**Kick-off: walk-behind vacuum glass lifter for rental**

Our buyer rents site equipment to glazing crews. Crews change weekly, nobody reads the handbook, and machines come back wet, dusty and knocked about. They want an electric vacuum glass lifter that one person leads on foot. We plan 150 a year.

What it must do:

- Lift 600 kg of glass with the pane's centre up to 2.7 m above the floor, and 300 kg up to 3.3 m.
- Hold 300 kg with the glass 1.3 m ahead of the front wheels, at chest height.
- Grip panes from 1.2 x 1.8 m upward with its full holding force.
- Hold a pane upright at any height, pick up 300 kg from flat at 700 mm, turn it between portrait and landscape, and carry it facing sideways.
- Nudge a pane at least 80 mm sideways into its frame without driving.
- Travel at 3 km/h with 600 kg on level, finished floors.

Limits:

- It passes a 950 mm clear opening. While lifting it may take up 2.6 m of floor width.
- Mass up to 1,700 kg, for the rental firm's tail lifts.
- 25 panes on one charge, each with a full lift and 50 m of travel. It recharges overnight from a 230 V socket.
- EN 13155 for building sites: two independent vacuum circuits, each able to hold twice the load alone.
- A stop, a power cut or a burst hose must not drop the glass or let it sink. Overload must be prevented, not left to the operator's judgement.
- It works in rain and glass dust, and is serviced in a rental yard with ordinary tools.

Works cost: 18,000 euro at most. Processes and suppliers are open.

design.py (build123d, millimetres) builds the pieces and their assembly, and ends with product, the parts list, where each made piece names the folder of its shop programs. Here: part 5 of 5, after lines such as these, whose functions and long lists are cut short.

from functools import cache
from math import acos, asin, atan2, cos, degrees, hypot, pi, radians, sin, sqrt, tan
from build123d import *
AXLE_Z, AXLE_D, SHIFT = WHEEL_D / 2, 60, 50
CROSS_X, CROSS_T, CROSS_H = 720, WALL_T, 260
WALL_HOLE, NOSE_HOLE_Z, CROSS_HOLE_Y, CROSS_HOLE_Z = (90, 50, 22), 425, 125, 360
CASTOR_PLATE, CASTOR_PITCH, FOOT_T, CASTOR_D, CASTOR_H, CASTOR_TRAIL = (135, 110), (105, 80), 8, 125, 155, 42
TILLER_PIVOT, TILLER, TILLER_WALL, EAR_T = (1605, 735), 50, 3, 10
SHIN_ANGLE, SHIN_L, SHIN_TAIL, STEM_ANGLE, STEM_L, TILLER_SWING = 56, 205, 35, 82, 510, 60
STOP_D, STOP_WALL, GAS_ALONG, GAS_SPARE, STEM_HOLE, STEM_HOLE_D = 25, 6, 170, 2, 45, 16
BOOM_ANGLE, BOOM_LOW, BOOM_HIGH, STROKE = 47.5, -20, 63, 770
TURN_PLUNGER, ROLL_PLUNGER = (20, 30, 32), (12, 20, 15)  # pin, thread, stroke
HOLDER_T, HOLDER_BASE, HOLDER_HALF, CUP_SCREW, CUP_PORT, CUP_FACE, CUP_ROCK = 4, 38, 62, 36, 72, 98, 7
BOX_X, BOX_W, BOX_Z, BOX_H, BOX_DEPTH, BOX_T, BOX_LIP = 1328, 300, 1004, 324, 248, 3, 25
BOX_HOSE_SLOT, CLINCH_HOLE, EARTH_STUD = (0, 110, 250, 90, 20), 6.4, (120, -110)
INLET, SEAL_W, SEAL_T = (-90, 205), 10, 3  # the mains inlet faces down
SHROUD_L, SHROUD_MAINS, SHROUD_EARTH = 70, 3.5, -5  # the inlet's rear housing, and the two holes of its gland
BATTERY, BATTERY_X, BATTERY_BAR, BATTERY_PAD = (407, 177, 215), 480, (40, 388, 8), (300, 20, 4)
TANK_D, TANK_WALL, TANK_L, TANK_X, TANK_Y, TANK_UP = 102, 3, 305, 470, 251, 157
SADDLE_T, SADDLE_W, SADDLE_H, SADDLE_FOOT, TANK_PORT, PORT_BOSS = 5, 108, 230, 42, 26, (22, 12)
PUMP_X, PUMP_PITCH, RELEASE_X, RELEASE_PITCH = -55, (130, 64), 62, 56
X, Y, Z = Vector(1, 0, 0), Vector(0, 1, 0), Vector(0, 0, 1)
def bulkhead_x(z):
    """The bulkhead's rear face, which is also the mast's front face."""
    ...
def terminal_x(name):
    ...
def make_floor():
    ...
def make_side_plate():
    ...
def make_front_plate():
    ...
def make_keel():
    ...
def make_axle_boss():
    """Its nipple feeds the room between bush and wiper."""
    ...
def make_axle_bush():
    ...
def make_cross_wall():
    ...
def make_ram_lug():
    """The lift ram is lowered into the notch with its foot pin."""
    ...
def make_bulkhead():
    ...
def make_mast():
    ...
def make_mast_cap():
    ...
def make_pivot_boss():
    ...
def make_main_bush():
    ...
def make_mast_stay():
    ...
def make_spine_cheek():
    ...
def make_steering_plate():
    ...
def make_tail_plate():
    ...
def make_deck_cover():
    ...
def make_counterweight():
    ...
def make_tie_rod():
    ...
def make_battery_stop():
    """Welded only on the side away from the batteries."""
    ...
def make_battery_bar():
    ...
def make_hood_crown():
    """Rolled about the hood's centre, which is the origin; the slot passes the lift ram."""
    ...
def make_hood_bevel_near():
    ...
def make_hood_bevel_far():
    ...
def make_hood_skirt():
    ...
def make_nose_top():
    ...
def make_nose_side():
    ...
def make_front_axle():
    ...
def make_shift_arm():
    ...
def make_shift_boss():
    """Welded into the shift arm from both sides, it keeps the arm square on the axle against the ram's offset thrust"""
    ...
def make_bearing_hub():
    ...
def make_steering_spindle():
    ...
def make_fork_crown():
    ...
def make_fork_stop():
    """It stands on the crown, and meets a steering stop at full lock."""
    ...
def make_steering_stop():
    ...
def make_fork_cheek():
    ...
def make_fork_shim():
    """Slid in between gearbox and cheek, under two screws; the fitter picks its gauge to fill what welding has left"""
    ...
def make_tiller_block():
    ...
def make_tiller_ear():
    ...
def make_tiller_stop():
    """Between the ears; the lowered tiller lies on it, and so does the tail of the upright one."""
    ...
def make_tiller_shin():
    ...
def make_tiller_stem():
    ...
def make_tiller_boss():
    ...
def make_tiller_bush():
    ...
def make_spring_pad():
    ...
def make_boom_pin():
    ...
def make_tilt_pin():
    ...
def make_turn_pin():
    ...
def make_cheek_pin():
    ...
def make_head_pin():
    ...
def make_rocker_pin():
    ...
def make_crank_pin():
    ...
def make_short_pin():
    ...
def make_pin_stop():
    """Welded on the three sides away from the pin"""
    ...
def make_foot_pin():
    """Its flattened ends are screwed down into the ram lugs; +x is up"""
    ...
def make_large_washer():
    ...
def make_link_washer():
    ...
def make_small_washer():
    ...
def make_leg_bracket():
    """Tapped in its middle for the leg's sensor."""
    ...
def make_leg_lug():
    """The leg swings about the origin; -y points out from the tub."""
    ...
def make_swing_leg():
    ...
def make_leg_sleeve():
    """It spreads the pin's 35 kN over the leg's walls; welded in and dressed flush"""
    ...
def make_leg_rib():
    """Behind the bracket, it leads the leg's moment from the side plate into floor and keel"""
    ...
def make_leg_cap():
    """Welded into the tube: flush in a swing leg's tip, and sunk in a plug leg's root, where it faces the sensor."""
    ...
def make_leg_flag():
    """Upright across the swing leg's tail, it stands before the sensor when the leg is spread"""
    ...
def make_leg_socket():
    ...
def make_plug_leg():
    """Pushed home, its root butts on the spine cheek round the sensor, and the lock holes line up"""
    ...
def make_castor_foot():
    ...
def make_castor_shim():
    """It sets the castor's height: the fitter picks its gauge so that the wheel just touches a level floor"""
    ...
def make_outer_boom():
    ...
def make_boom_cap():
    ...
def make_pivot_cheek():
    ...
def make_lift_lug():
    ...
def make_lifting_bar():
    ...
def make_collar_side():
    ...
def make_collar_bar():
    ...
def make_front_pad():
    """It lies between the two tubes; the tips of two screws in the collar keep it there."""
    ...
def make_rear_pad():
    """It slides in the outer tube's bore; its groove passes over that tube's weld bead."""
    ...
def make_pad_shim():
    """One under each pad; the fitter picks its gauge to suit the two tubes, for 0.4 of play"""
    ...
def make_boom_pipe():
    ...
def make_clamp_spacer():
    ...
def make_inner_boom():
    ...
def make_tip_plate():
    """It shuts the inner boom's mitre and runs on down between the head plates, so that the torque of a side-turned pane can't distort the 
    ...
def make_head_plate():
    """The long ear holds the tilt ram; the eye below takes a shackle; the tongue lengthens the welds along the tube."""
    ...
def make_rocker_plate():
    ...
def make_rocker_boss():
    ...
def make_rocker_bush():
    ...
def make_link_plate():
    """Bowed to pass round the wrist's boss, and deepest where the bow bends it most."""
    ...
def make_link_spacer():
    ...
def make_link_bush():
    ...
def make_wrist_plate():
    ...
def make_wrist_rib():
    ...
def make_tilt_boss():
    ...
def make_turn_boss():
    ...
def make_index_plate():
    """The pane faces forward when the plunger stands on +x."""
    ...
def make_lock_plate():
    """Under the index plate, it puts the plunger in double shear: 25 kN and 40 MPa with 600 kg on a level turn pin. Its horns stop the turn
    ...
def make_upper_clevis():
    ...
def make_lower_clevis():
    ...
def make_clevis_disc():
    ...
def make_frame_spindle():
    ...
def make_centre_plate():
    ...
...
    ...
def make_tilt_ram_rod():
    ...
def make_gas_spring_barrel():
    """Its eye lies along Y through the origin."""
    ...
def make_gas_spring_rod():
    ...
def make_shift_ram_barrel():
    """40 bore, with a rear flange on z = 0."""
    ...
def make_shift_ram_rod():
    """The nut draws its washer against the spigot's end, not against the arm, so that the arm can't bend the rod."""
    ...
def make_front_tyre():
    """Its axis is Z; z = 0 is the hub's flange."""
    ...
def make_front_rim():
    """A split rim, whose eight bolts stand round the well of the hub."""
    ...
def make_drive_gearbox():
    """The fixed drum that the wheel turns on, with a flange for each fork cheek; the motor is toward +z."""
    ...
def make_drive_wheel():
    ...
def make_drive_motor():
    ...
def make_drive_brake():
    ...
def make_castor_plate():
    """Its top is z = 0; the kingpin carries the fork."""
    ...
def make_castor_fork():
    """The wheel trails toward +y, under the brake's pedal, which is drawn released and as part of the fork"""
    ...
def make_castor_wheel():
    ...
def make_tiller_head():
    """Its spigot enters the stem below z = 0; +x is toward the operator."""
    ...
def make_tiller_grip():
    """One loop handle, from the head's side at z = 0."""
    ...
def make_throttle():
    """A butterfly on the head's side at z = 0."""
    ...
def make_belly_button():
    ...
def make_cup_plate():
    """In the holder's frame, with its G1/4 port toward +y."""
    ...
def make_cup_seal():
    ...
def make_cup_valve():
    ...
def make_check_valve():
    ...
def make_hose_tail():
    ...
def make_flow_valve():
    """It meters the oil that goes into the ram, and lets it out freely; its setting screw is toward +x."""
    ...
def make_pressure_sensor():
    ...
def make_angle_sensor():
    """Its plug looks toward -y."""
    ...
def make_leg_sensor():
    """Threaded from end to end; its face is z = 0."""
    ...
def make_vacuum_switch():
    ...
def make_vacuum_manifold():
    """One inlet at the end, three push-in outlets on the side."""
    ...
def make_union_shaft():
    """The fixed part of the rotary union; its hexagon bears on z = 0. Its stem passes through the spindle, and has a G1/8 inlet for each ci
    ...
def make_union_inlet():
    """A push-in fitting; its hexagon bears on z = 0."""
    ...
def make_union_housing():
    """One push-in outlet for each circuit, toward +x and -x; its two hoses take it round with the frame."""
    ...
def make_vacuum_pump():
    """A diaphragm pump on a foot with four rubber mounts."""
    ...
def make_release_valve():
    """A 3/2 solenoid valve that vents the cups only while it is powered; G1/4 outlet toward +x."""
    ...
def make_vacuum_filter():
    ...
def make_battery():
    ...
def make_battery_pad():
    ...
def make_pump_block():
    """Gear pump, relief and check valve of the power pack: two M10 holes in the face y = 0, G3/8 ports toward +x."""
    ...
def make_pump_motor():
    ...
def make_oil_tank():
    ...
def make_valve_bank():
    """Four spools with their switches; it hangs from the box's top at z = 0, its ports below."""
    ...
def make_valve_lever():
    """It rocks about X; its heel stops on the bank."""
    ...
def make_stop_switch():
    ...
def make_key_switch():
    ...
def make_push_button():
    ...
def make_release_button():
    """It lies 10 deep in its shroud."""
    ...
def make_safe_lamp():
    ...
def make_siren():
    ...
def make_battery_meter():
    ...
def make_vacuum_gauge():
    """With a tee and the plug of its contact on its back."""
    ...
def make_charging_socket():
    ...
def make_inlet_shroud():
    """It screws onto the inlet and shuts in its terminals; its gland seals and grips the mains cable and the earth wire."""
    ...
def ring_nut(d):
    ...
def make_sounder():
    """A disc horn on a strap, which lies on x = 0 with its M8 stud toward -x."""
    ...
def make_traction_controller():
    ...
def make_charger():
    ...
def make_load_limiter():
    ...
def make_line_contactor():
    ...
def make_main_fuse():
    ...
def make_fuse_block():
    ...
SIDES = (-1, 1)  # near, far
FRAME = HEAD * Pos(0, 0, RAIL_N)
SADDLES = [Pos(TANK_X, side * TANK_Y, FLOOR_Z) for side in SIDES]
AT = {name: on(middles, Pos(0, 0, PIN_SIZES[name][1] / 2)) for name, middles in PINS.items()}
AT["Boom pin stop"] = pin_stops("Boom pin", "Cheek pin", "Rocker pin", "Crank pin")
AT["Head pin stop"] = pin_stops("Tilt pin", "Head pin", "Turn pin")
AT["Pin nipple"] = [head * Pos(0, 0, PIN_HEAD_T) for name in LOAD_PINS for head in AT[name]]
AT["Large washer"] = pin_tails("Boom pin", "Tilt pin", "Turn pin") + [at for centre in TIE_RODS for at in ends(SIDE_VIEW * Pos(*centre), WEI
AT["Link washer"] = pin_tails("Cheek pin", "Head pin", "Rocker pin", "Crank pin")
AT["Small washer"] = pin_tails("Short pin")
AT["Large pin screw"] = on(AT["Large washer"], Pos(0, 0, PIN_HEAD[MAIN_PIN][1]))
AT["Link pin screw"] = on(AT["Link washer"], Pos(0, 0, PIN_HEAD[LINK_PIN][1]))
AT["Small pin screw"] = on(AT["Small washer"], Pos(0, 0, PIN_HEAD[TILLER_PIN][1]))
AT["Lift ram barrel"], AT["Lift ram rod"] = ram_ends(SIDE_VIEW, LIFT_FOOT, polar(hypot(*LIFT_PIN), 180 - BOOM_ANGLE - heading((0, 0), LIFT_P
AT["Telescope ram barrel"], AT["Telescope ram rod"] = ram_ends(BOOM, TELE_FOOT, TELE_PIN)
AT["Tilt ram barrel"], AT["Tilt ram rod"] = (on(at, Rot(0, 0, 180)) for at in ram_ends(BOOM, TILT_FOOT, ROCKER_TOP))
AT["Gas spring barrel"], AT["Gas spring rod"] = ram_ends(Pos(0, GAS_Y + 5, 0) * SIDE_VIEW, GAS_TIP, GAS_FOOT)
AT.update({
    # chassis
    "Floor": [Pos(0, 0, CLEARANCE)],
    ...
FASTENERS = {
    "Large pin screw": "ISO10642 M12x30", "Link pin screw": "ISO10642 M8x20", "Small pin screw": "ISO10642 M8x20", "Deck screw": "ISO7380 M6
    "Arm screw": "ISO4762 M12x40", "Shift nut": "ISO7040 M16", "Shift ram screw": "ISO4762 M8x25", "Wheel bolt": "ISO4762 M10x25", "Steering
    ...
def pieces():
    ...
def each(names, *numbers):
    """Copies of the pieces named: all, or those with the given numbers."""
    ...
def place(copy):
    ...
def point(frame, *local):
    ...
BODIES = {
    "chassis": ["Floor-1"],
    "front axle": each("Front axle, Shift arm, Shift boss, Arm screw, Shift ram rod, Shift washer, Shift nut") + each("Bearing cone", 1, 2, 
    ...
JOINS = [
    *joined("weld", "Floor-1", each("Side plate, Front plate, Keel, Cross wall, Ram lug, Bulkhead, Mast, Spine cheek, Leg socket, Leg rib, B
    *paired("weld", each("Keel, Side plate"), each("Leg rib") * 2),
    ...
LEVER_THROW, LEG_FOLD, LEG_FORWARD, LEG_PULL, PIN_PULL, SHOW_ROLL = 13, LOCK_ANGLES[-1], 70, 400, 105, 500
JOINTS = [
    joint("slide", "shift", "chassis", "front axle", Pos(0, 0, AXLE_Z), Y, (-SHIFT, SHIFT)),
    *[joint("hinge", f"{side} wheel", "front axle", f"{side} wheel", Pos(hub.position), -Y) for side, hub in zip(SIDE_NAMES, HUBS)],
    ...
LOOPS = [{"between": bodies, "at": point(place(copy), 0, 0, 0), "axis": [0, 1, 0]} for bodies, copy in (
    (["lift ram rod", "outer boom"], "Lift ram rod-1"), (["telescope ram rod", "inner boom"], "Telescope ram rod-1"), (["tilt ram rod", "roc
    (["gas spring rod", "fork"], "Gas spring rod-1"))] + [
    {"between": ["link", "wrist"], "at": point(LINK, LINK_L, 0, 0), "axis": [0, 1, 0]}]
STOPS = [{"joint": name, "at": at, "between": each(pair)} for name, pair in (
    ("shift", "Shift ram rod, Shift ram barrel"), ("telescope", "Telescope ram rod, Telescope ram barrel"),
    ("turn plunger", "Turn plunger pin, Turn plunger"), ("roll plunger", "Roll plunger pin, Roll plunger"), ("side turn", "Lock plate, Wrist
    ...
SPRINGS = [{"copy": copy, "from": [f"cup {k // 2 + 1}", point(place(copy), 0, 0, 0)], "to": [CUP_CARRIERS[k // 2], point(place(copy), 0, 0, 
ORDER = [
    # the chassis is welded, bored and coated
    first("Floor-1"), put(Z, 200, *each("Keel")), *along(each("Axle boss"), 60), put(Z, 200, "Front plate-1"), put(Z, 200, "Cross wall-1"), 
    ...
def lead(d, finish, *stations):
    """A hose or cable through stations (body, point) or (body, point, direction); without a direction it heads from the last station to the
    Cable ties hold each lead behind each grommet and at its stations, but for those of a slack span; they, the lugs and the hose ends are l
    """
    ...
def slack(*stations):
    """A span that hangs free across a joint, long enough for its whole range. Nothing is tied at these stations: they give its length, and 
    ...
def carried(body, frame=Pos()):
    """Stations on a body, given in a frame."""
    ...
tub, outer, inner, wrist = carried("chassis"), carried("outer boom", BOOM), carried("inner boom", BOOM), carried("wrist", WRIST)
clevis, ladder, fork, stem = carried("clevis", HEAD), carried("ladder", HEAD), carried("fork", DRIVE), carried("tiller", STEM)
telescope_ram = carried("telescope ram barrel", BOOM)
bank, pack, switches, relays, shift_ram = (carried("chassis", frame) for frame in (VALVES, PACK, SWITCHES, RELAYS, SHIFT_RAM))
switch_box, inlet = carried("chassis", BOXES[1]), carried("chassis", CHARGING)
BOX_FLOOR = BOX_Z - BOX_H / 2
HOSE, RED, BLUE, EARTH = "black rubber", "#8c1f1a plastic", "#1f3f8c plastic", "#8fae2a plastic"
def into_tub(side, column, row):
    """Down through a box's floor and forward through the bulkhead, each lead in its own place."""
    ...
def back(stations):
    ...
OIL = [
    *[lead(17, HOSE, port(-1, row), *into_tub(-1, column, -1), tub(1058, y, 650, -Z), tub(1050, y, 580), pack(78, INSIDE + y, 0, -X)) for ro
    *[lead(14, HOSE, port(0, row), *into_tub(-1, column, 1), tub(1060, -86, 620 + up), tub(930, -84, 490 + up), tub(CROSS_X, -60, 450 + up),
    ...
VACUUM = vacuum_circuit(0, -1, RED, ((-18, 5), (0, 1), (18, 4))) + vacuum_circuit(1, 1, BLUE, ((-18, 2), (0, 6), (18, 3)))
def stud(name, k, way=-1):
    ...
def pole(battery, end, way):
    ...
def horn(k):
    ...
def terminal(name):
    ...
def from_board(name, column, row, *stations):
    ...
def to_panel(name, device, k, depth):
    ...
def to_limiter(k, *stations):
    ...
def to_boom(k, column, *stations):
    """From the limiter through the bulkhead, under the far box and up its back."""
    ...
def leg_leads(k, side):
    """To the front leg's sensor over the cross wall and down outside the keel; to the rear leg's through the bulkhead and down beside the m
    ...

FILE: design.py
def vacuum_leads(k):
    unit_ = carried("chassis", SADDLES[k])

    def way_there(n):
        return [tub(1030, 170 - 12 * n, 640), tub(800, 120 - 12 * n, 545), *([tub(660 - 14 * n, -40, 520)] if k == 0 else [])]

    return [from_board(f"pump {k + 1}", 2 - k, 0.4, *way_there(0), unit_(-40, 34 - 68 * k, SADDLE_H + 170), unit_(PUMP_X - 50, 0, SADDLE_H + 72, -Z)),
            from_board(f"switch {k + 1}", -k, 0.4, *way_there(1), unit_(-60, 44 - 88 * k, SADDLE_H + 150), unit_(-196, TANK_PORT, SADDLE_H + 30), unit_(-200, TANK_PORT, TANK_UP + 13.5, -Z)),
            from_board(f"valve {k + 1}", 2 - k, 1.2, *way_there(2), unit_(RELEASE_X + 20, 0, SADDLE_H + 165), unit_(RELEASE_X, 0, SADDLE_H + 96, -Z))]


def to_drive(d, finish, k, n, *stations):
    """Through the bulkhead, down behind the mast and out under the near spine cheek; from there a loop under the counterweights lets the fork turn to both stops."""
    y = 12 * n
    return lead(d, finish, stud("Traction controller", k, 1), tub(900, 130 + y, 600 + y), tub(1060, 100 + y, 690), tub(bulkhead_x(712) - 5, 104 + y, 712, X), tub(1320, 84 + y, 700), tub(1378, 50 + y, 672),
                tub(1347, y, 590, -Z), tub(1372, y, 490, -Z), tub(1372, y, 420, -Z), tub(1400, -70 + y, 325), tub(1470 + y, -135 + y / 2, 352, (0.6, -1, 0)),
                *slack(tub(1490 + y, -290 + y, 330, (0.3, -1, -0.3)), fork(60 - y, 140, 350 - y, (0.9, 0, -0.4))), *stations)


# 24 V, 120 Ah: battery plus > 250 A main fuse > line contactor (250 A) > traction controller (150 A) and pump contactor (130 A). Controller and pump motor return to battery minus.
# 24 V, 15 A: charger > 20 A in the fuse block > main fuse. Its 230 V lead has three cores; the inlet's earth also goes to a stud in the switch box and a screw on the drive panel.
# 24 V, 10 A: main fuse > 15 A in the fuse block > the relay board's three 5 A fuses; back by the block's minus bus. Two feed one vacuum circuit each, past key and stop; the third feeds the key switch.
# 24 V, key rail: meter, green lamp, suction button and release valves. 24 V, run rail, behind the stop switch: release buttons, oil pump relay, overload horn, load limiter with its sensors, and the controller's key input.
# 12 V, 0.1 A: a regulator on the board, ahead of the key, feeds the siren. 9 V: a cell on the board takes over only if that rail is lost; under 7.8 V, or missing, it counts as no grip.
# 230 V: the inlet's terminals lie in its shroud, and the sheathed cable runs unbroken from that gland to the charger's. With mains on, the charger's contact inhibits the controller, so the machine can't drive off.
# Drive motor: controller M1 and M2. Brake and speed sensor, tiller head and near horn: the controller's plug. The controller precharges itself, then closes and watches the line contactor; without the run rail
# the contactor opens and the spring brake falls in. It allows only 1 km/h unless the limiter's FAST output reaches it through the board's permit relay, which drops without grip or in overload.
# Vacuum: the suction button sets a latching relay in each circuit, and the tank's switch then works that pump (2 A). Both release buttons, 260 apart and held for 2 s, reset them and vent the cups.
# Warning: each gauge's contact, on the cups' side of valve and filter, holds a grip relay. Both held light the green lamp; one dropped, by a leak, a broken lead or a lost supply, sounds the siren until release.
# Limiter: it reads the lift ram's two pressure sensors, the boom's angle sensor against its own level sensor, the telescope's home switch and the four leg sensors. A broken lead drops its outputs, which are
#   LOAD: the ram's force is under the limit for that angle: that of 660 kg with the telescope home (9.1 MPa at -20 degrees, 8.2 level, 6.3 at 63), else that of 350 kg at full reach (7.8, 7.0 and 5.1 MPa);
#   UP: LOAD, and the boom is under 63 degrees, or under 15 unless all four legs are out; DOWN: the boom is over -20 degrees, and LOAD or the telescope home; FAST: the telescope is home and the boom under 15 degrees.
# Pump motor: its contactor, from the valve bank's pump switch through the spools' direction switches. It stops on lowering without DOWN, on raising without UP and grip, and on extending or tilting without LOAD and grip.
# Without LOAD the far horn sounds. Signal leads have two cores or more, and are drawn as one
POWER = [
    lead(12, HOSE, pole(0, -1, (0, 1, 0.6)), tub(BATTERY_X - BATTERY[0] / 2 + 35, 0, 415), pole(1, -1, (0, 1, -0.6))),
    lead(12, RED, pole(1, 1, (1, 0, 0)), tub(CROSS_X + 4, 110, CROSS_HOLE_Z + 6, X), tub(880, 150, 372), stud("Main fuse", 0)),
    lead(12, RED, stud("Main fuse", 1, 1), tub(945, 160, 500, Z), stud("Line contactor", 0)),
    lead(12, RED, stud("Line contactor", 1, 1), tub(872, 165, 628, -X), stud("Traction controller", 7)),
    lead(12, RED, stud("Line contactor", 1, 1), tub(1010, 110, 640), tub(1070, 0, 690, -Y), tub(1030, -120, 760), pack(84, 120, 180, -Z)),
    lead(12, HOSE, pole(0, 1, (0.3, 1, 0.5)), tub(685, 30, 440), tub(770, 120, 470), stud("Traction controller", 0)),
    lead(12, HOSE, pole(0, 1, (1, 0, 0)), tub(CROSS_X + 4, -110, CROSS_HOLE_Z + 6, X), tub(765, -130, 460, Z), tub(770, -190, 600), pack(-64, 105, 170, X)),
    lead(5, RED, stud("Charger", 1, 1), tub(875, 175, 280), stud("Fuse block", 1)),
    lead(5, HOSE, stud("Charger", 2, 1), tub(880, 150, 290), stud("Fuse block", 0)),
    lead(4, HOSE, stud("Charger", 3, 1), tub(790, 160, 440, Z), tub(785, 160, 600, Z), stud("Traction controller", 8)),
    lead(6, RED, stud("Main fuse", 1, 1), tub(962, 205, 360, -Z), stud("Fuse block", 3)),
    lead(6, HOSE, stud("Fuse block", 0, 1), tub(900, 140, 380), stud("Traction controller", 0)),
    lead(4, EARTH, inlet(SHROUD_EARTH, 0, -36, -Z), inlet(SHROUD_EARTH, 0, -BOX_T - SHROUD_L, -Z), switch_box(-60, 190, -30, X), switch_box(40, 120, -60), switch_box(EARTH_STUD[0], 12, EARTH_STUD[1], -Y)),
    lead(4, EARTH, switch_box(EARTH_STUD[0], 12, EARTH_STUD[1], Y), switch_box(60, 90, -100), *into_tub(1, 2.6, 1.2), tub(1030, 200, 600), tub(930, 170, 300), carried("chassis", place("Earth screw-1"))(0, 0, 5, -Z)),
    lead(8, HOSE, stud("Charger", 0, 1), tub(900, 130, 320), tub(1030, 190, 600), *back(into_tub(1, 2.6, -0.4)), switch_box(INLET[0], 170, -45, Y),
         inlet(SHROUD_MAINS, 0, -BOX_T - SHROUD_L, Z), inlet(SHROUD_MAINS, 0, -36, Z)),
    to_drive(10, RED, 1, 1, fork(45, 135, 215), fork(0, 88, 160, (-0.3, -1, -0.3))),
    to_drive(10, HOSE, 2, 0, fork(60, 135, 190), fork(0, 88, 130, (-0.5, -1, -0.3))),
    to_drive(7, HOSE, 3, -1, fork(50, 110, 255), fork(0, 45, 215, -Y)),
]
SIGNALS = [
    lead(8, HOSE, stud("Traction controller", 4, 1), tub(900, 160, 660), tub(1060, 150, 700), tub(bulkhead_x(712) - 5, 140, 712, X), tub(1340, 110, 700), tub(1430, 60, 635), tub(1490, 10, 660),
         *slack(tub(1515, 0, 790), stem(-140, 0, 45)), stem(-TILLER / 2, 0, STEM_HOLE, (1, 0, 0.2)), stem(8, 0, 120, Z), stem(12, 0, STEM_L - 60, Z), stem(12, 0, STEM_L, Z)),
    lead(6, HOSE, stud("Traction controller", 4, 1), tub(900, 175, 680), tub(1060, 165, 715), tub(bulkhead_x(712) - 5, 160, 712, X), tub(1370, 90, 790), tub(1425, 0, 820, -Y), tub(1490, -60, 845), horn(0)),
    lead(5, HOSE, stud("Traction controller", 6, 1), tub(872, 185, 655, X), stud("Line contactor", 2)),
    *[from_board("supply", 1 + k / 5, -0.4, tub(1040, 170 + 4 * k, 600), tub(985, 170 + 4 * k, 400), stud("Fuse block", k)) for k in (2, 0)],
    from_board("controller", 0, -0.4, tub(1020, 140, 690), tub(850, 150, 650), stud("Traction controller", 5)),
    *[from_board(name, column, row, tub(1030, 125, 620), tub(960, 150, 550), stud("Load limiter", 5)) for name, column, row in (("limiter", -1, -0.4), ("limiter supply", -2, 0.4))],
    *[to_limiter(k + 1, *slack(tub(880, 150 - 15 * k, 490), tub(805, 150 - 15 * k, 445)), carried("lift ram barrel", at)(0, 0, 52, -Z)) for k, at in enumerate(AT["Pressure sensor"])],
    to_boom(3, 0, *slack(tub(1560, 122, 1250), tub(1590, 120, 1440), outer(65, 245, 118), outer(150, 238, 122)), outer(240, 200, 110), outer(300, 90, 80), telescope_ram(276, 8, 22, -Z)),
    to_boom(4, 1, *slack(tub(1510, 190, 1210), outer(-30, -10, 150)), carried("outer boom", AT["Angle sensor"][0])(0, -32, 12, Y)),
    *leg_leads(0, -1), *leg_leads(1, 1),
    from_board("pump contactor", -2, -0.4, tub(1090, 20, 760), tub(1040, -160, 770), pack(95, 90, 180, -Z)),
    *[lead(6, HOSE, terminal(name), tub(x - 4, 190, BOX_FLOOR, -Z), tub(x, 100, 775), tub(x + 5, 0, 795, -Y), tub(x, -85, 785), tub(x, -128, BOX_FLOOR, Z), bank(x - BOX_X - 12, 20, -125, Z))
      for name, x in (("lift spool", 1440), ("other spools", 1430))],
    lead(6, HOSE, terminal("alarm"), switches(-terminal_x("alarm"), 30, -16, Y), switches(-terminal_x("alarm"), 46, -60, -Z), tub(1405, 190, BOX_FLOOR, -Z), tub(1450, 120, 800), tub(1495, 68, 845), horn(1)),
    to_panel("key", "Key switch", 0, 45), to_panel("stop", "Stop switch", 0, 50), to_panel("meter", "Battery meter", 0, 50), to_panel("button 1", "Release button", 0, 40), to_panel("button 2", "Release button", 1, 40),
    to_panel("suction", "Suction button", 0, 40), to_panel("lamp", "Safe lamp", 0, 40), to_panel("siren", "Siren", 0, 45), to_panel("gauge 1", "Vacuum gauge", 0, 36), to_panel("gauge 2", "Vacuum gauge", 1, 36),
    *vacuum_leads(0), *vacuum_leads(1),
]
CABLES = OIL + VACUUM + POWER + SIGNALS


if __name__ == "__main__":
    assembly = Compound(children=[
        *[at * make_boom_pin() for at in AT["Boom pin"]],  # Boom pin
        AT["Tilt pin"][0] * make_tilt_pin(),  # Tilt pin-1
        AT["Turn pin"][0] * make_turn_pin(),  # Turn pin-1
        AT["Cheek pin"][0] * make_cheek_pin(),  # Cheek pin-1
        *[at * make_head_pin() for at in AT["Head pin"]],  # Head pin
        AT["Rocker pin"][0] * make_rocker_pin(),  # Rocker pin-1
        AT["Crank pin"][0] * make_crank_pin(),  # Crank pin-1
        AT["Short pin"][0] * make_short_pin(),  # Short pin-1
        AT["Foot pin"][0] * make_foot_pin(),  # Foot pin-1
        *[at * fastener(FASTENERS["Foot screw"]) for at in AT["Foot screw"]],  # Foot screw
        *[at * make_pressure_sensor() for at in AT["Pressure sensor"]],  # Pressure sensor
        *[at * make_pin_stop() for at in AT["Boom pin stop"]],  # Boom pin stop
        *[at * make_pin_stop() for at in AT["Head pin stop"]],  # Head pin stop
        *[at * make_grease_nipple() for at in AT["Pin nipple"]],  # Pin nipple
        *[at * make_leg_pin() for at in AT["Leg pin"]],  # Leg pin
        *[at * make_large_washer() for at in AT["Large washer"]],  # Large washer
        *[at * make_link_washer() for at in AT["Link washer"]],  # Link washer
        AT["Small washer"][0] * make_small_washer(),  # Small washer-1
        *[at * fastener(FASTENERS["Large pin screw"]) for at in AT["Large pin screw"]],  # Large pin screw
        *[at * fastener(FASTENERS["Link pin screw"]) for at in AT["Link pin screw"]],  # Link pin screw
        AT["Small pin screw"][0] * fastener(FASTENERS["Small pin screw"]),  # Small pin screw-1
        AT["Lift ram barrel"][0] * make_lift_ram_barrel(),  # Lift ram barrel-1
        AT["Lift ram rod"][0] * make_lift_ram_rod(),  # Lift ram rod-1
        AT["Telescope ram barrel"][0] * make_telescope_ram_barrel(),  # Telescope ram barrel-1
        AT["Telescope ram rod"][0] * make_telescope_ram_rod(),  # Telescope ram rod-1
        AT["Tilt ram barrel"][0] * make_tilt_ram_barrel(),  # Tilt ram barrel-1
        AT["Tilt ram rod"][0] * make_tilt_ram_rod(),  # Tilt ram rod-1
        AT["Gas spring barrel"][0] * make_gas_spring_barrel(),  # Gas spring barrel-1
        AT["Gas spring rod"][0] * make_gas_spring_rod(),  # Gas spring rod-1
        AT["Floor"][0] * make_floor(),  # Floor-1
        *[at * make_side_plate() for at in AT["Side plate"]],  # Side plate
        AT["Front plate"][0] * make_front_plate(),  # Front plate-1
        *[at * make_keel() for at in AT["Keel"]],  # Keel
        *[at * make_axle_boss() for at in AT["Axle boss"]],  # Axle boss
        *[at * make_axle_bush() for at in AT["Axle bush"]],  # Axle bush
        *[at * make_axle_wiper() for at in AT["Axle wiper"]],  # Axle wiper
        *[at * make_grease_nipple() for at in AT["Axle nipple"]],  # Axle nipple
        AT["Cross wall"][0] * make_cross_wall(),  # Cross wall-1
        *[at * make_wall_grommet() for at in AT["Wall grommet"]],  # Wall grommet
        *[at * make_ram_lug() for at in AT["Ram lug"]],  # Ram lug
        AT["Bulkhead"][0] * make_bulkhead(),  # Bulkhead-1
        *[at * make_bulkhead_grommet() for at in AT["Bulkhead grommet"]],  # Bulkhead grommet
        AT["Mast"][0] * make_mast(),  # Mast-1
        AT["Mast cap"][0] * make_mast_cap(),  # Mast cap-1
        AT["Pivot boss"][0] * make_pivot_boss(),  # Pivot boss-1
        *[at * make_main_bush() for at in AT["Main bush"]],  # Main bush
        AT["Mast stay"][0] * make_mast_stay(),  # Mast stay-1
        *[at * make_spine_cheek() for at in AT["Spine cheek"]],  # Spine cheek
        AT["Steering plate"][0] * make_steering_plate(),  # Steering plate-1
        AT["Tail plate"][0] * make_tail_plate(),  # Tail plate-1
        AT["Deck cover"][0] * make_deck_cover(),  # Deck cover-1
        *[at * fastener(FASTENERS["Deck screw"]) for at in AT["Deck screw"]],  # Deck screw
        *[at * make_counterweight() for at in AT["Counterweight"]],  # Counterweight
        *[at * make_tie_rod() for at in AT["Tie rod"]],  # Tie rod
        AT["Hood crown"][0] * make_hood_crown(),  # Hood crown-1
        AT["Hood bevel near"][0] * make_hood_bevel_near(),  # Hood bevel near-1
        AT["Hood bevel far"][0] * make_hood_bevel_far(),  # Hood bevel far-1
        *[at * make_hood_skirt() for at in AT["Hood skirt"]],  # Hood skirt
        *[at * fastener(FASTENERS["Hood screw"]) for at in AT["Hood screw"]],  # Hood screw
        AT["Nose top"][0] * make_nose_top(),  # Nose top-1
        *[at * make_nose_side() for at in AT["Nose side"]],  # Nose side
        *[at * fastener(FASTENERS["Nose screw"]) for at in AT["Nose screw"]],  # Nose screw
        AT["Front axle"][0] * make_front_axle(),  # Front axle-1
        AT["Shift arm"][0] * make_shift_arm(),  # Shift arm-1
        AT["Shift boss"][0] * make_shift_boss(),  # Shift boss-1
        AT["Arm screw"][0] * fastener(FASTENERS["Arm screw"]),  # Arm screw-1
        AT["Shift ram barrel"][0] * make_shift_ram_barrel(),  # Shift ram barrel-1
        AT["Shift ram rod"][0] * make_shift_ram_rod(),  # Shift ram rod-1
        *[at * make_flow_valve() for at in AT["Flow valve"]],  # Flow valve
        AT["Shift washer"][0] * fastener(FASTENERS["Shift washer"]),  # Shift washer-1
        AT["Shift nut"][0] * fastener(FASTENERS["Shift nut"]),  # Shift nut-1
        *[at * fastener(FASTENERS["Shift ram screw"]) for at in AT["Shift ram screw"]],  # Shift ram screw
        *[at * make_bearing_hub() for at in AT["Bearing hub"]],  # Bearing hub
        *[at * make_bearing_cone() for at in AT["Bearing cone"]],  # Bearing cone
        *[at * make_bearing_cup() for at in AT["Bearing cup"]],  # Bearing cup
        *[at * make_locknut() for at in AT["Locknut"]],  # Locknut
        *[at * make_front_tyre() for at in AT["Front tyre"]],  # Front tyre
        *[at * make_front_rim() for at in AT["Front rim"]],  # Front rim
        *[at * fastener(FASTENERS["Wheel bolt"]) for at in AT["Wheel bolt"]],  # Wheel bolt
        *[at * fastener(FASTENERS["Steering screw"]) for at in AT["Steering screw"]],  # Steering screw
        AT["Steering spindle"][0] * make_steering_spindle(),  # Steering spindle-1
        AT["Fork crown"][0] * make_fork_crown(),  # Fork crown-1
        AT["Fork stop"][0] * make_fork_stop(),  # Fork stop-1
        *[at * make_steering_stop() for at in AT["Steering stop"]],  # Steering stop
        *[at * make_fork_cheek() for at in AT["Fork cheek"]],  # Fork cheek
        *[at * make_fork_shim() for at in AT["Fork shim"]],  # Fork shim
        AT["Drive gearbox"][0] * make_drive_gearbox(),  # Drive gearbox-1
        AT["Drive wheel"][0] * make_drive_wheel(),  # Drive wheel-1
        AT["Drive motor"][0] * make_drive_motor(),  # Drive motor-1
        AT["Drive brake"][0] * make_drive_brake(),  # Drive brake-1
        *[at * fastener(FASTENERS["Drive screw"]) for at in AT["Drive screw"]],  # Drive screw
        AT["Tiller block"][0] * make_tiller_block(),  # Tiller block-1
        *[at * fastener(FASTENERS["Block screw"]) for at in AT["Block screw"]],  # Block screw
        *[at * make_tiller_ear() for at in AT["Tiller ear"]],  # Tiller ear
        AT["Tiller stop"][0] * make_tiller_stop(),  # Tiller stop-1
        AT["Tiller shin"][0] * make_tiller_shin(),  # Tiller shin-1
        AT["Tiller stem"][0] * make_tiller_stem(),  # Tiller stem-1
        AT["Stem grommet"][0] * make_stem_grommet(),  # Stem grommet-1
        AT["Tiller boss"][0] * make_tiller_boss(),  # Tiller boss-1
        *[at * make_tiller_bush() for at in AT["Tiller bush"]],  # Tiller bush
        AT["Spring pad"][0] * make_spring_pad(),  # Spring pad-1
        *[at * make_shoulder_screw() for at in AT["Shoulder screw"]],  # Shoulder screw
        AT["Tiller head"][0] * make_tiller_head(),  # Tiller head-1
        *[at * make_tiller_grip() for at in AT["Tiller grip"]],  # Tiller grip
        *[at * make_throttle() for at in AT["Throttle"]],  # Throttle
        AT["Belly button"][0] * make_belly_button(),  # Belly button-1
        AT["Head bolt"][0] * fastener(FASTENERS["Head bolt"]),  # Head bolt-1
        AT["Head nut"][0] * fastener(FASTENERS["Head nut"]),  # Head nut-1
        *[at * make_leg_bracket() for at in AT["Leg bracket"]],  # Leg bracket
        *[at * make_leg_lug() for at in AT["Leg lug"]],  # Leg lug
        *[at * make_swing_leg() for at in AT["Swing leg"]],  # Swing leg
        *[at * make_leg_sleeve() for at in AT["Leg sleeve"]],  # Leg sleeve
        *[at * make_leg_rib() for at in AT["Leg rib"]],  # Leg rib
        *[at * make_leg_cap() for at in AT["Leg cap"]],  # Leg cap
        *[at * make_leg_flag() for at in AT["Leg flag"]],  # Leg flag
        *[at * make_leg_sensor() for at in AT["Leg sensor"]],  # Leg sensor
        *[at * fastener(FASTENERS["Sensor nut"]) for at in AT["Sensor nut"]],  # Sensor nut
        *[at * make_leg_socket() for at in AT["Leg socket"]],  # Leg socket
        *[at * make_plug_leg() for at in AT["Plug leg"]],  # Plug leg
        *[at * make_leg_lock_pin() for at in AT["Leg lock pin"]],  # Leg lock pin
        *[at * make_castor_foot() for at in AT["Castor foot"]],  # Castor foot
        *[at * make_castor_shim() for at in AT["Castor shim"]],  # Castor shim
        *[at * make_castor_plate() for at in AT["Castor plate"]],  # Castor plate
        *[at * make_castor_fork() for at in AT["Castor fork"]],  # Castor fork
        *[at * make_castor_wheel() for at in AT["Castor wheel"]],  # Castor wheel
        *[at * fastener(FASTENERS["Castor screw"]) for at in AT["Castor screw"]],  # Castor screw
        AT["Outer boom"][0] * make_outer_boom(),  # Outer boom-1
        AT["Boom cap"][0] * make_boom_cap(),  # Boom cap-1
        *[at * make_pivot_cheek() for at in AT["Pivot cheek"]],  # Pivot cheek
        *[at * make_lift_lug() for at in AT["Lift lug"]],  # Lift lug

        AT["Lifting bar"][0] * make_lifting_bar(),  # Lifting bar-1
        *[at * make_collar_bar() for at in AT["Collar bar"]],  # Collar bar
        *[at * make_collar_side() for at in AT["Collar side"]],  # Collar side
        *[at * make_front_pad() for at in AT["Front pad"]],  # Front pad
        *[at * make_pad_shim() for at in AT["Pad shim"]],  # Pad shim
        *[at * fastener(FASTENERS["Front pad screw"]) for at in AT["Front pad screw"]],  # Front pad screw
        *[at * make_boom_pipe() for at in AT["Boom pipe"]],  # Boom pipe
        *[at * make_pipe_union() for at in AT["Pipe union"]],  # Pipe union
        *[at * make_clamp_spacer() for at in AT["Clamp spacer"]],  # Clamp spacer
        *[at * make_pipe_clamp() for at in AT["Pipe clamp"]],  # Pipe clamp
        *[at * fastener(FASTENERS["Clamp screw"]) for at in AT["Clamp screw"]],  # Clamp screw
        AT["Angle sensor"][0] * make_angle_sensor(),  # Angle sensor-1
        *[at * fastener(FASTENERS["Angle sensor screw"]) for at in AT["Angle sensor screw"]],  # Angle sensor screw
        AT["Inner boom"][0] * make_inner_boom(),  # Inner boom-1
        AT["Tip plate"][0] * make_tip_plate(),  # Tip plate-1
        *[at * make_head_plate() for at in AT["Head plate"]],  # Head plate
        *[at * make_rear_pad() for at in AT["Rear pad"]],  # Rear pad
        *[at * fastener(FASTENERS["Rear pad screw"]) for at in AT["Rear pad screw"]],  # Rear pad screw
        *[at * make_rocker_plate() for at in AT["Rocker plate"]],  # Rocker plate
        AT["Rocker boss"][0] * make_rocker_boss(),  # Rocker boss-1
        *[at * make_rocker_bush() for at in AT["Rocker bush"]],  # Rocker bush
        *[at * make_link_plate() for at in AT["Link plate"]],  # Link plate
        AT["Link spacer"][0] * make_link_spacer(),  # Link spacer-1
        *[at * make_link_bush() for at in AT["Link bush"]],  # Link bush
        AT["Wrist plate"][0] * make_wrist_plate(),  # Wrist plate-1
        *[at * make_wrist_rib() for at in AT["Wrist rib"]],  # Wrist rib
        AT["Tilt boss"][0] * make_tilt_boss(),  # Tilt boss-1
        AT["Turn boss"][0] * make_turn_boss(),  # Turn boss-1
        AT["Index plate"][0] * make_index_plate(),  # Index plate-1
        AT["Lock plate"][0] * make_lock_plate(),  # Lock plate-1
        AT["Upper clevis"][0] * make_upper_clevis(),  # Upper clevis-1
        AT["Lower clevis"][0] * make_lower_clevis(),  # Lower clevis-1
        AT["Clevis disc"][0] * make_clevis_disc(),  # Clevis disc-1
        AT["Frame spindle"][0] * make_frame_spindle(),  # Frame spindle-1
        AT["Union shaft"][0] * make_union_shaft(),  # Union shaft-1
        *[at * make_union_inlet() for at in AT["Union inlet"]],  # Union inlet
        AT["Union housing"][0] * make_union_housing(),  # Union housing-1
        AT["Turn plunger"][0] * make_turn_plunger(),  # Turn plunger-1
        AT["Turn plunger pin"][0] * make_turn_plunger_pin(),  # Turn plunger pin-1
        AT["Roll plunger"][0] * make_roll_plunger(),  # Roll plunger-1
        AT["Roll plunger pin"][0] * make_roll_plunger_pin(),  # Roll plunger pin-1
        AT["Centre plate"][0] * make_centre_plate(),  # Centre plate-1
        *[at * make_hose_grommet() for at in AT["Hose grommet"]],  # Hose grommet
        *[at * fastener(FASTENERS["Frame screw"]) for at in AT["Frame screw"]],  # Frame screw
        *[at * make_rail() for at in AT["Rail"]],  # Rail
        *[at * make_rung() for at in AT["Rung"]],  # Rung
        *[at * make_cup_arm() for at in AT["Cup arm"]],  # Cup arm
        *[at * make_crossbar() for at in AT["Crossbar"]],  # Crossbar
        *[at * make_bar_sleeve() for at in AT["Bar sleeve"]],  # Bar sleeve
        *[at * make_bar_slide() for at in AT["Bar slide"]],  # Bar slide
        *[at * fastener(FASTENERS["Bar stop screw"]) for at in AT["Bar stop screw"]],  # Bar stop screw
        *[at * make_bar_lock_pin() for at in AT["Bar lock pin"]],  # Bar lock pin
        *[at * make_bar_plug() for at in AT["Bar plug"]],  # Bar plug
        *[at * make_cup_holder() for at in AT["Cup holder"]],  # Cup holder
        *[at * make_cup_plate() for at in AT["Cup plate"]],  # Cup plate
        *[at * make_cup_seal() for at in AT["Cup seal"]],  # Cup seal
        *[at * fastener(FASTENERS["Cup screw"]) for at in AT["Cup screw"]],  # Cup screw
        *[at * make_cup_spring() for at in AT["Cup spring"]],  # Cup spring
        *[at * make_cup_valve() for at in AT["Cup valve"]],  # Cup valve
        *[at * make_cup_sleeve() for at in AT["Cup sleeve"]],  # Cup sleeve
        *[at * fastener(FASTENERS["Cup bolt"]) for at in AT["Cup bolt"]],  # Cup bolt
        *[at * fastener(FASTENERS["Cup nut"]) for at in AT["Cup nut"]],  # Cup nut
        *[at * make_vacuum_manifold() for at in AT["Vacuum manifold"]],  # Vacuum manifold
        *[at * fastener(FASTENERS["Manifold screw"]) for at in AT["Manifold screw"]],  # Manifold screw
        AT["Valve box"][0] * make_valve_box(),  # Valve box-1
        AT["Switch box"][0] * make_switch_box(),  # Switch box-1
        *[at * fastener(FASTENERS["Box screw"]) for at in AT["Box screw"]],  # Box screw
        *[at * make_box_grommet() for at in AT["Box grommet"]],  # Box grommet
        *[at * make_box_cover() for at in AT["Box cover"]],  # Box cover
        *[at * make_box_seal() for at in AT["Box seal"]],  # Box seal
        *[at * fastener(FASTENERS["Cover screw"]) for at in AT["Cover screw"]],  # Cover screw
        *[at * make_clinch_nut() for at in AT["Clinch nut"]],  # Clinch nut
        AT["Earth stud"][0] * make_earth_stud(),  # Earth stud-1
        AT["Earth nut"][0] * fastener(FASTENERS["Earth nut"]),  # Earth nut-1
        *[at * make_sounder() for at in AT["Sounder"]],  # Sounder
        *[at * fastener(FASTENERS["Sounder nut"]) for at in AT["Sounder nut"]],  # Sounder nut
        AT["Valve bank"][0] * make_valve_bank(),  # Valve bank-1
        *[at * make_valve_lever() for at in AT["Valve lever"]],  # Valve lever
        *[at * fastener(FASTENERS["Valve screw"]) for at in AT["Valve screw"]],  # Valve screw
        AT["Stop switch"][0] * make_stop_switch(),  # Stop switch-1
        AT["Key switch"][0] * make_key_switch(),  # Key switch-1
        *[at * make_release_button() for at in AT["Release button"]],  # Release button
        AT["Suction button"][0] * make_push_button(),  # Suction button-1
        AT["Safe lamp"][0] * make_safe_lamp(),  # Safe lamp-1
        AT["Siren"][0] * make_siren(),  # Siren-1
        AT["Battery meter"][0] * make_battery_meter(),  # Battery meter-1
        *[at * make_vacuum_gauge() for at in AT["Vacuum gauge"]],  # Vacuum gauge
        AT["Charging socket"][0] * make_charging_socket(),  # Charging socket-1
        AT["Inlet shroud"][0] * make_inlet_shroud(),  # Inlet shroud-1
        *[at * ring_nut(22) for at in AT["Switch nut"]],  # Switch nut
        AT["Meter nut"][0] * ring_nut(52),  # Meter nut-1
        *[at * ring_nut(63) for at in AT["Gauge nut"]],  # Gauge nut
        *[at * make_standoff() for at in AT["Standoff"]],  # Standoff
        AT["Relay board"][0] * make_relay_board(),  # Relay board-1
        *[at * fastener(FASTENERS["Board screw"]) for at in AT["Board screw"]],  # Board screw
        *[at * make_battery() for at in AT["Battery"]],  # Battery
        *[at * make_battery_stop() for at in AT["Battery stop"]],  # Battery stop
        *[at * make_battery_pad() for at in AT["Battery pad"]],  # Battery pad
        AT["Battery bar"][0] * make_battery_bar(),  # Battery bar-1
        *[at * fastener(FASTENERS["Battery screw"]) for at in AT["Battery screw"]],  # Battery screw
        AT["Pump block"][0] * make_pump_block(),  # Pump block-1
        AT["Pump motor"][0] * make_pump_motor(),  # Pump motor-1
        AT["Oil tank"][0] * make_oil_tank(),  # Oil tank-1
        *[at * fastener(FASTENERS["Side washer"]) for at in AT["Side washer"]],  # Side washer
        *[at * fastener(FASTENERS["Pack bolt"]) for at in AT["Pack bolt"]],  # Pack bolt
        AT["Drive panel"][0] * make_drive_panel(),  # Drive panel-1
        AT["Earth screw"][0] * fastener(FASTENERS["Earth screw"]),  # Earth screw-1
        *[at * fastener(FASTENERS["Panel bolt"]) for at in AT["Panel bolt"]],  # Panel bolt
        AT["Traction controller"][0] * make_traction_controller(),  # Traction controller-1
        AT["Charger"][0] * make_charger(),  # Charger-1
        AT["Load limiter"][0] * make_load_limiter(),  # Load limiter-1
        AT["Line contactor"][0] * make_line_contactor(),  # Line contactor-1
        AT["Main fuse"][0] * make_main_fuse(),  # Main fuse-1
        AT["Fuse block"][0] * make_fuse_block(),  # Fuse block-1
        *[at * fastener(FASTENERS["Unit screw"]) for at in AT["Unit screw"]],  # Unit screw
        *[at * make_tank_saddle() for at in AT["Tank saddle"]],  # Tank saddle
        *[at * make_tank_tube() for at in AT["Tank tube"]],  # Tank tube
        *[at * fastener(FASTENERS["Saddle screw"]) for at in AT["Saddle screw"]],  # Saddle screw
        *[at * make_vacuum_pump() for at in AT["Vacuum pump"]],  # Vacuum pump
        *[at * fastener(FASTENERS["Pump screw"]) for at in AT["Pump screw"]],  # Pump screw
        *[at * make_release_valve() for at in AT["Release valve"]],  # Release valve
        *[at * fastener(FASTENERS["Release screw"]) for at in AT["Release screw"]],  # Release screw
        *[at * make_vacuum_filter() for at in AT["Vacuum filter"]],  # Vacuum filter
        *[at * make_port_boss() for at in AT["Port boss"]],  # Port boss
        *[at * make_check_valve() for at in AT["Check valve"]],  # Check valve
        *[at * make_hose_tail() for at in AT["Hose tail"]],  # Hose tail
        *[at * make_vacuum_switch() for at in AT["Vacuum switch"]],  # Vacuum switch
    ])

    product = {
        "name": "Vacuum glazing robot, 600 kg",
        "yearly": 150,
        "pieces": pieces(),
        "bodies": BODIES,
        "joins": JOINS,
        "joints": JOINTS,
        "loops": LOOPS,
        "stops": STOPS,
        "springs": SPRINGS,
        "cables": CABLES,
        "order": ORDER,
        # Rams at 18 MPa, rated at 16, on their lever arms as drawn; the pump gives 6 L/min. Travel: 1200 W through 36:1, 3.5 km/h
        # With 600 kg the tilt needs 8.3 MPa as drawn and 15 at the low end of its range. The telescope's relief keeps its push to 18 kN, 3.6 times under buckling. A ram's brake is its holding valve or shut spool
        # With 600 kg, retracted, the lift needs 8.5 MPa at -20 degrees, 7.6 level and 5.8 at 63. The limiter's curve lies 8% above that, and at least 1.9 times under tipping at every angle and extension
        "drives": [
            {"joint": "travel", "by": ["Drive motor-1", "Drive wheel-1"], "rated": 160, "peak": 450, "speed": 370, "brake": True},
            {"joint": "shift", "by": ["Shift ram barrel-1", "Shift ram rod-1"], "rated": 12000, "peak": 13500, "speed": 15, "brake": True},
            {"joint": "lift", "by": ["Lift ram barrel-1", "Lift ram rod-1"], "rated": 30000, "peak": 34000, "speed": 2, "brake": True},
            {"joint": "telescope", "by": ["Telescope ram barrel-1", "Telescope ram rod-1"], "rated": 15000, "peak": 17000, "speed": 40, "brake": True},
            {"joint": "tilt", "by": ["Tilt ram barrel-1", "Tilt ram rod-1"], "rated": 6600, "peak": 7400, "speed": 8, "brake": True},
        ],
        "tools": [{"on": "Centre plate-1", "at": point(FRAME, 0, 0, CUP_FACE), "payload_kg": 600}],
        "rolls": {"along": [-1, 0, 0], "wheels": [["near wheel", "Front tyre-1"], ["far wheel", "Front tyre-2"], ["travel", "Drive wheel-1"]]},
        "carries": [{"on": each("Cup plate"), "newtons": 3000}],  # 300 kg with the boom extended, as drawn
        "show": [
            {"move": {"turn plunger": TURN_PLUNGER[2], "roll plunger": ROLL_PLUNGER[2]}, "seconds": 0.2},
            {"move": {"side turn": 90, "rotation": 90, "tiller": 35, "steer": 30, **{f"castor swivel {k}": -90 * side for k, side in enumerate(SIDES * 2, 1)}}, "seconds": 1},
            {"move": {"turn plunger": 0, "roll plunger": 0}, "seconds": 0.2},
            {"move": {"lift": -62, "tilt": -28, "telescope": -150, "steer": 0}, "seconds": 1.5},
            {"move": {"lift": -45, "tilt": 45, "telescope": -STROKE}, "seconds": 1.3},
            {"move": {"roll": SHOW_ROLL, "shift": SHIFT, **{f"castor wheel {k}": round(degrees(2 * SHOW_ROLL / CASTOR_D)) for k in range(1, 5)}}, "seconds": 1},
            {"move": {"lift": 10, "tilt": -10, "telescope": 0, "shift": -SHIFT}, "seconds": 1.5},
        ],
        "spec": {"grams": 1400000, "volts": 24, "watts": 3300,
                 "flows": [{"of": "air", "bar": 0.85, "in": point(tail, 0, 0, 20), "out": point(valve, 0, 0, 34), "bore": 5} for tail, valve in zip(AT["Hose tail"], AT["Check valve"])]},
    }
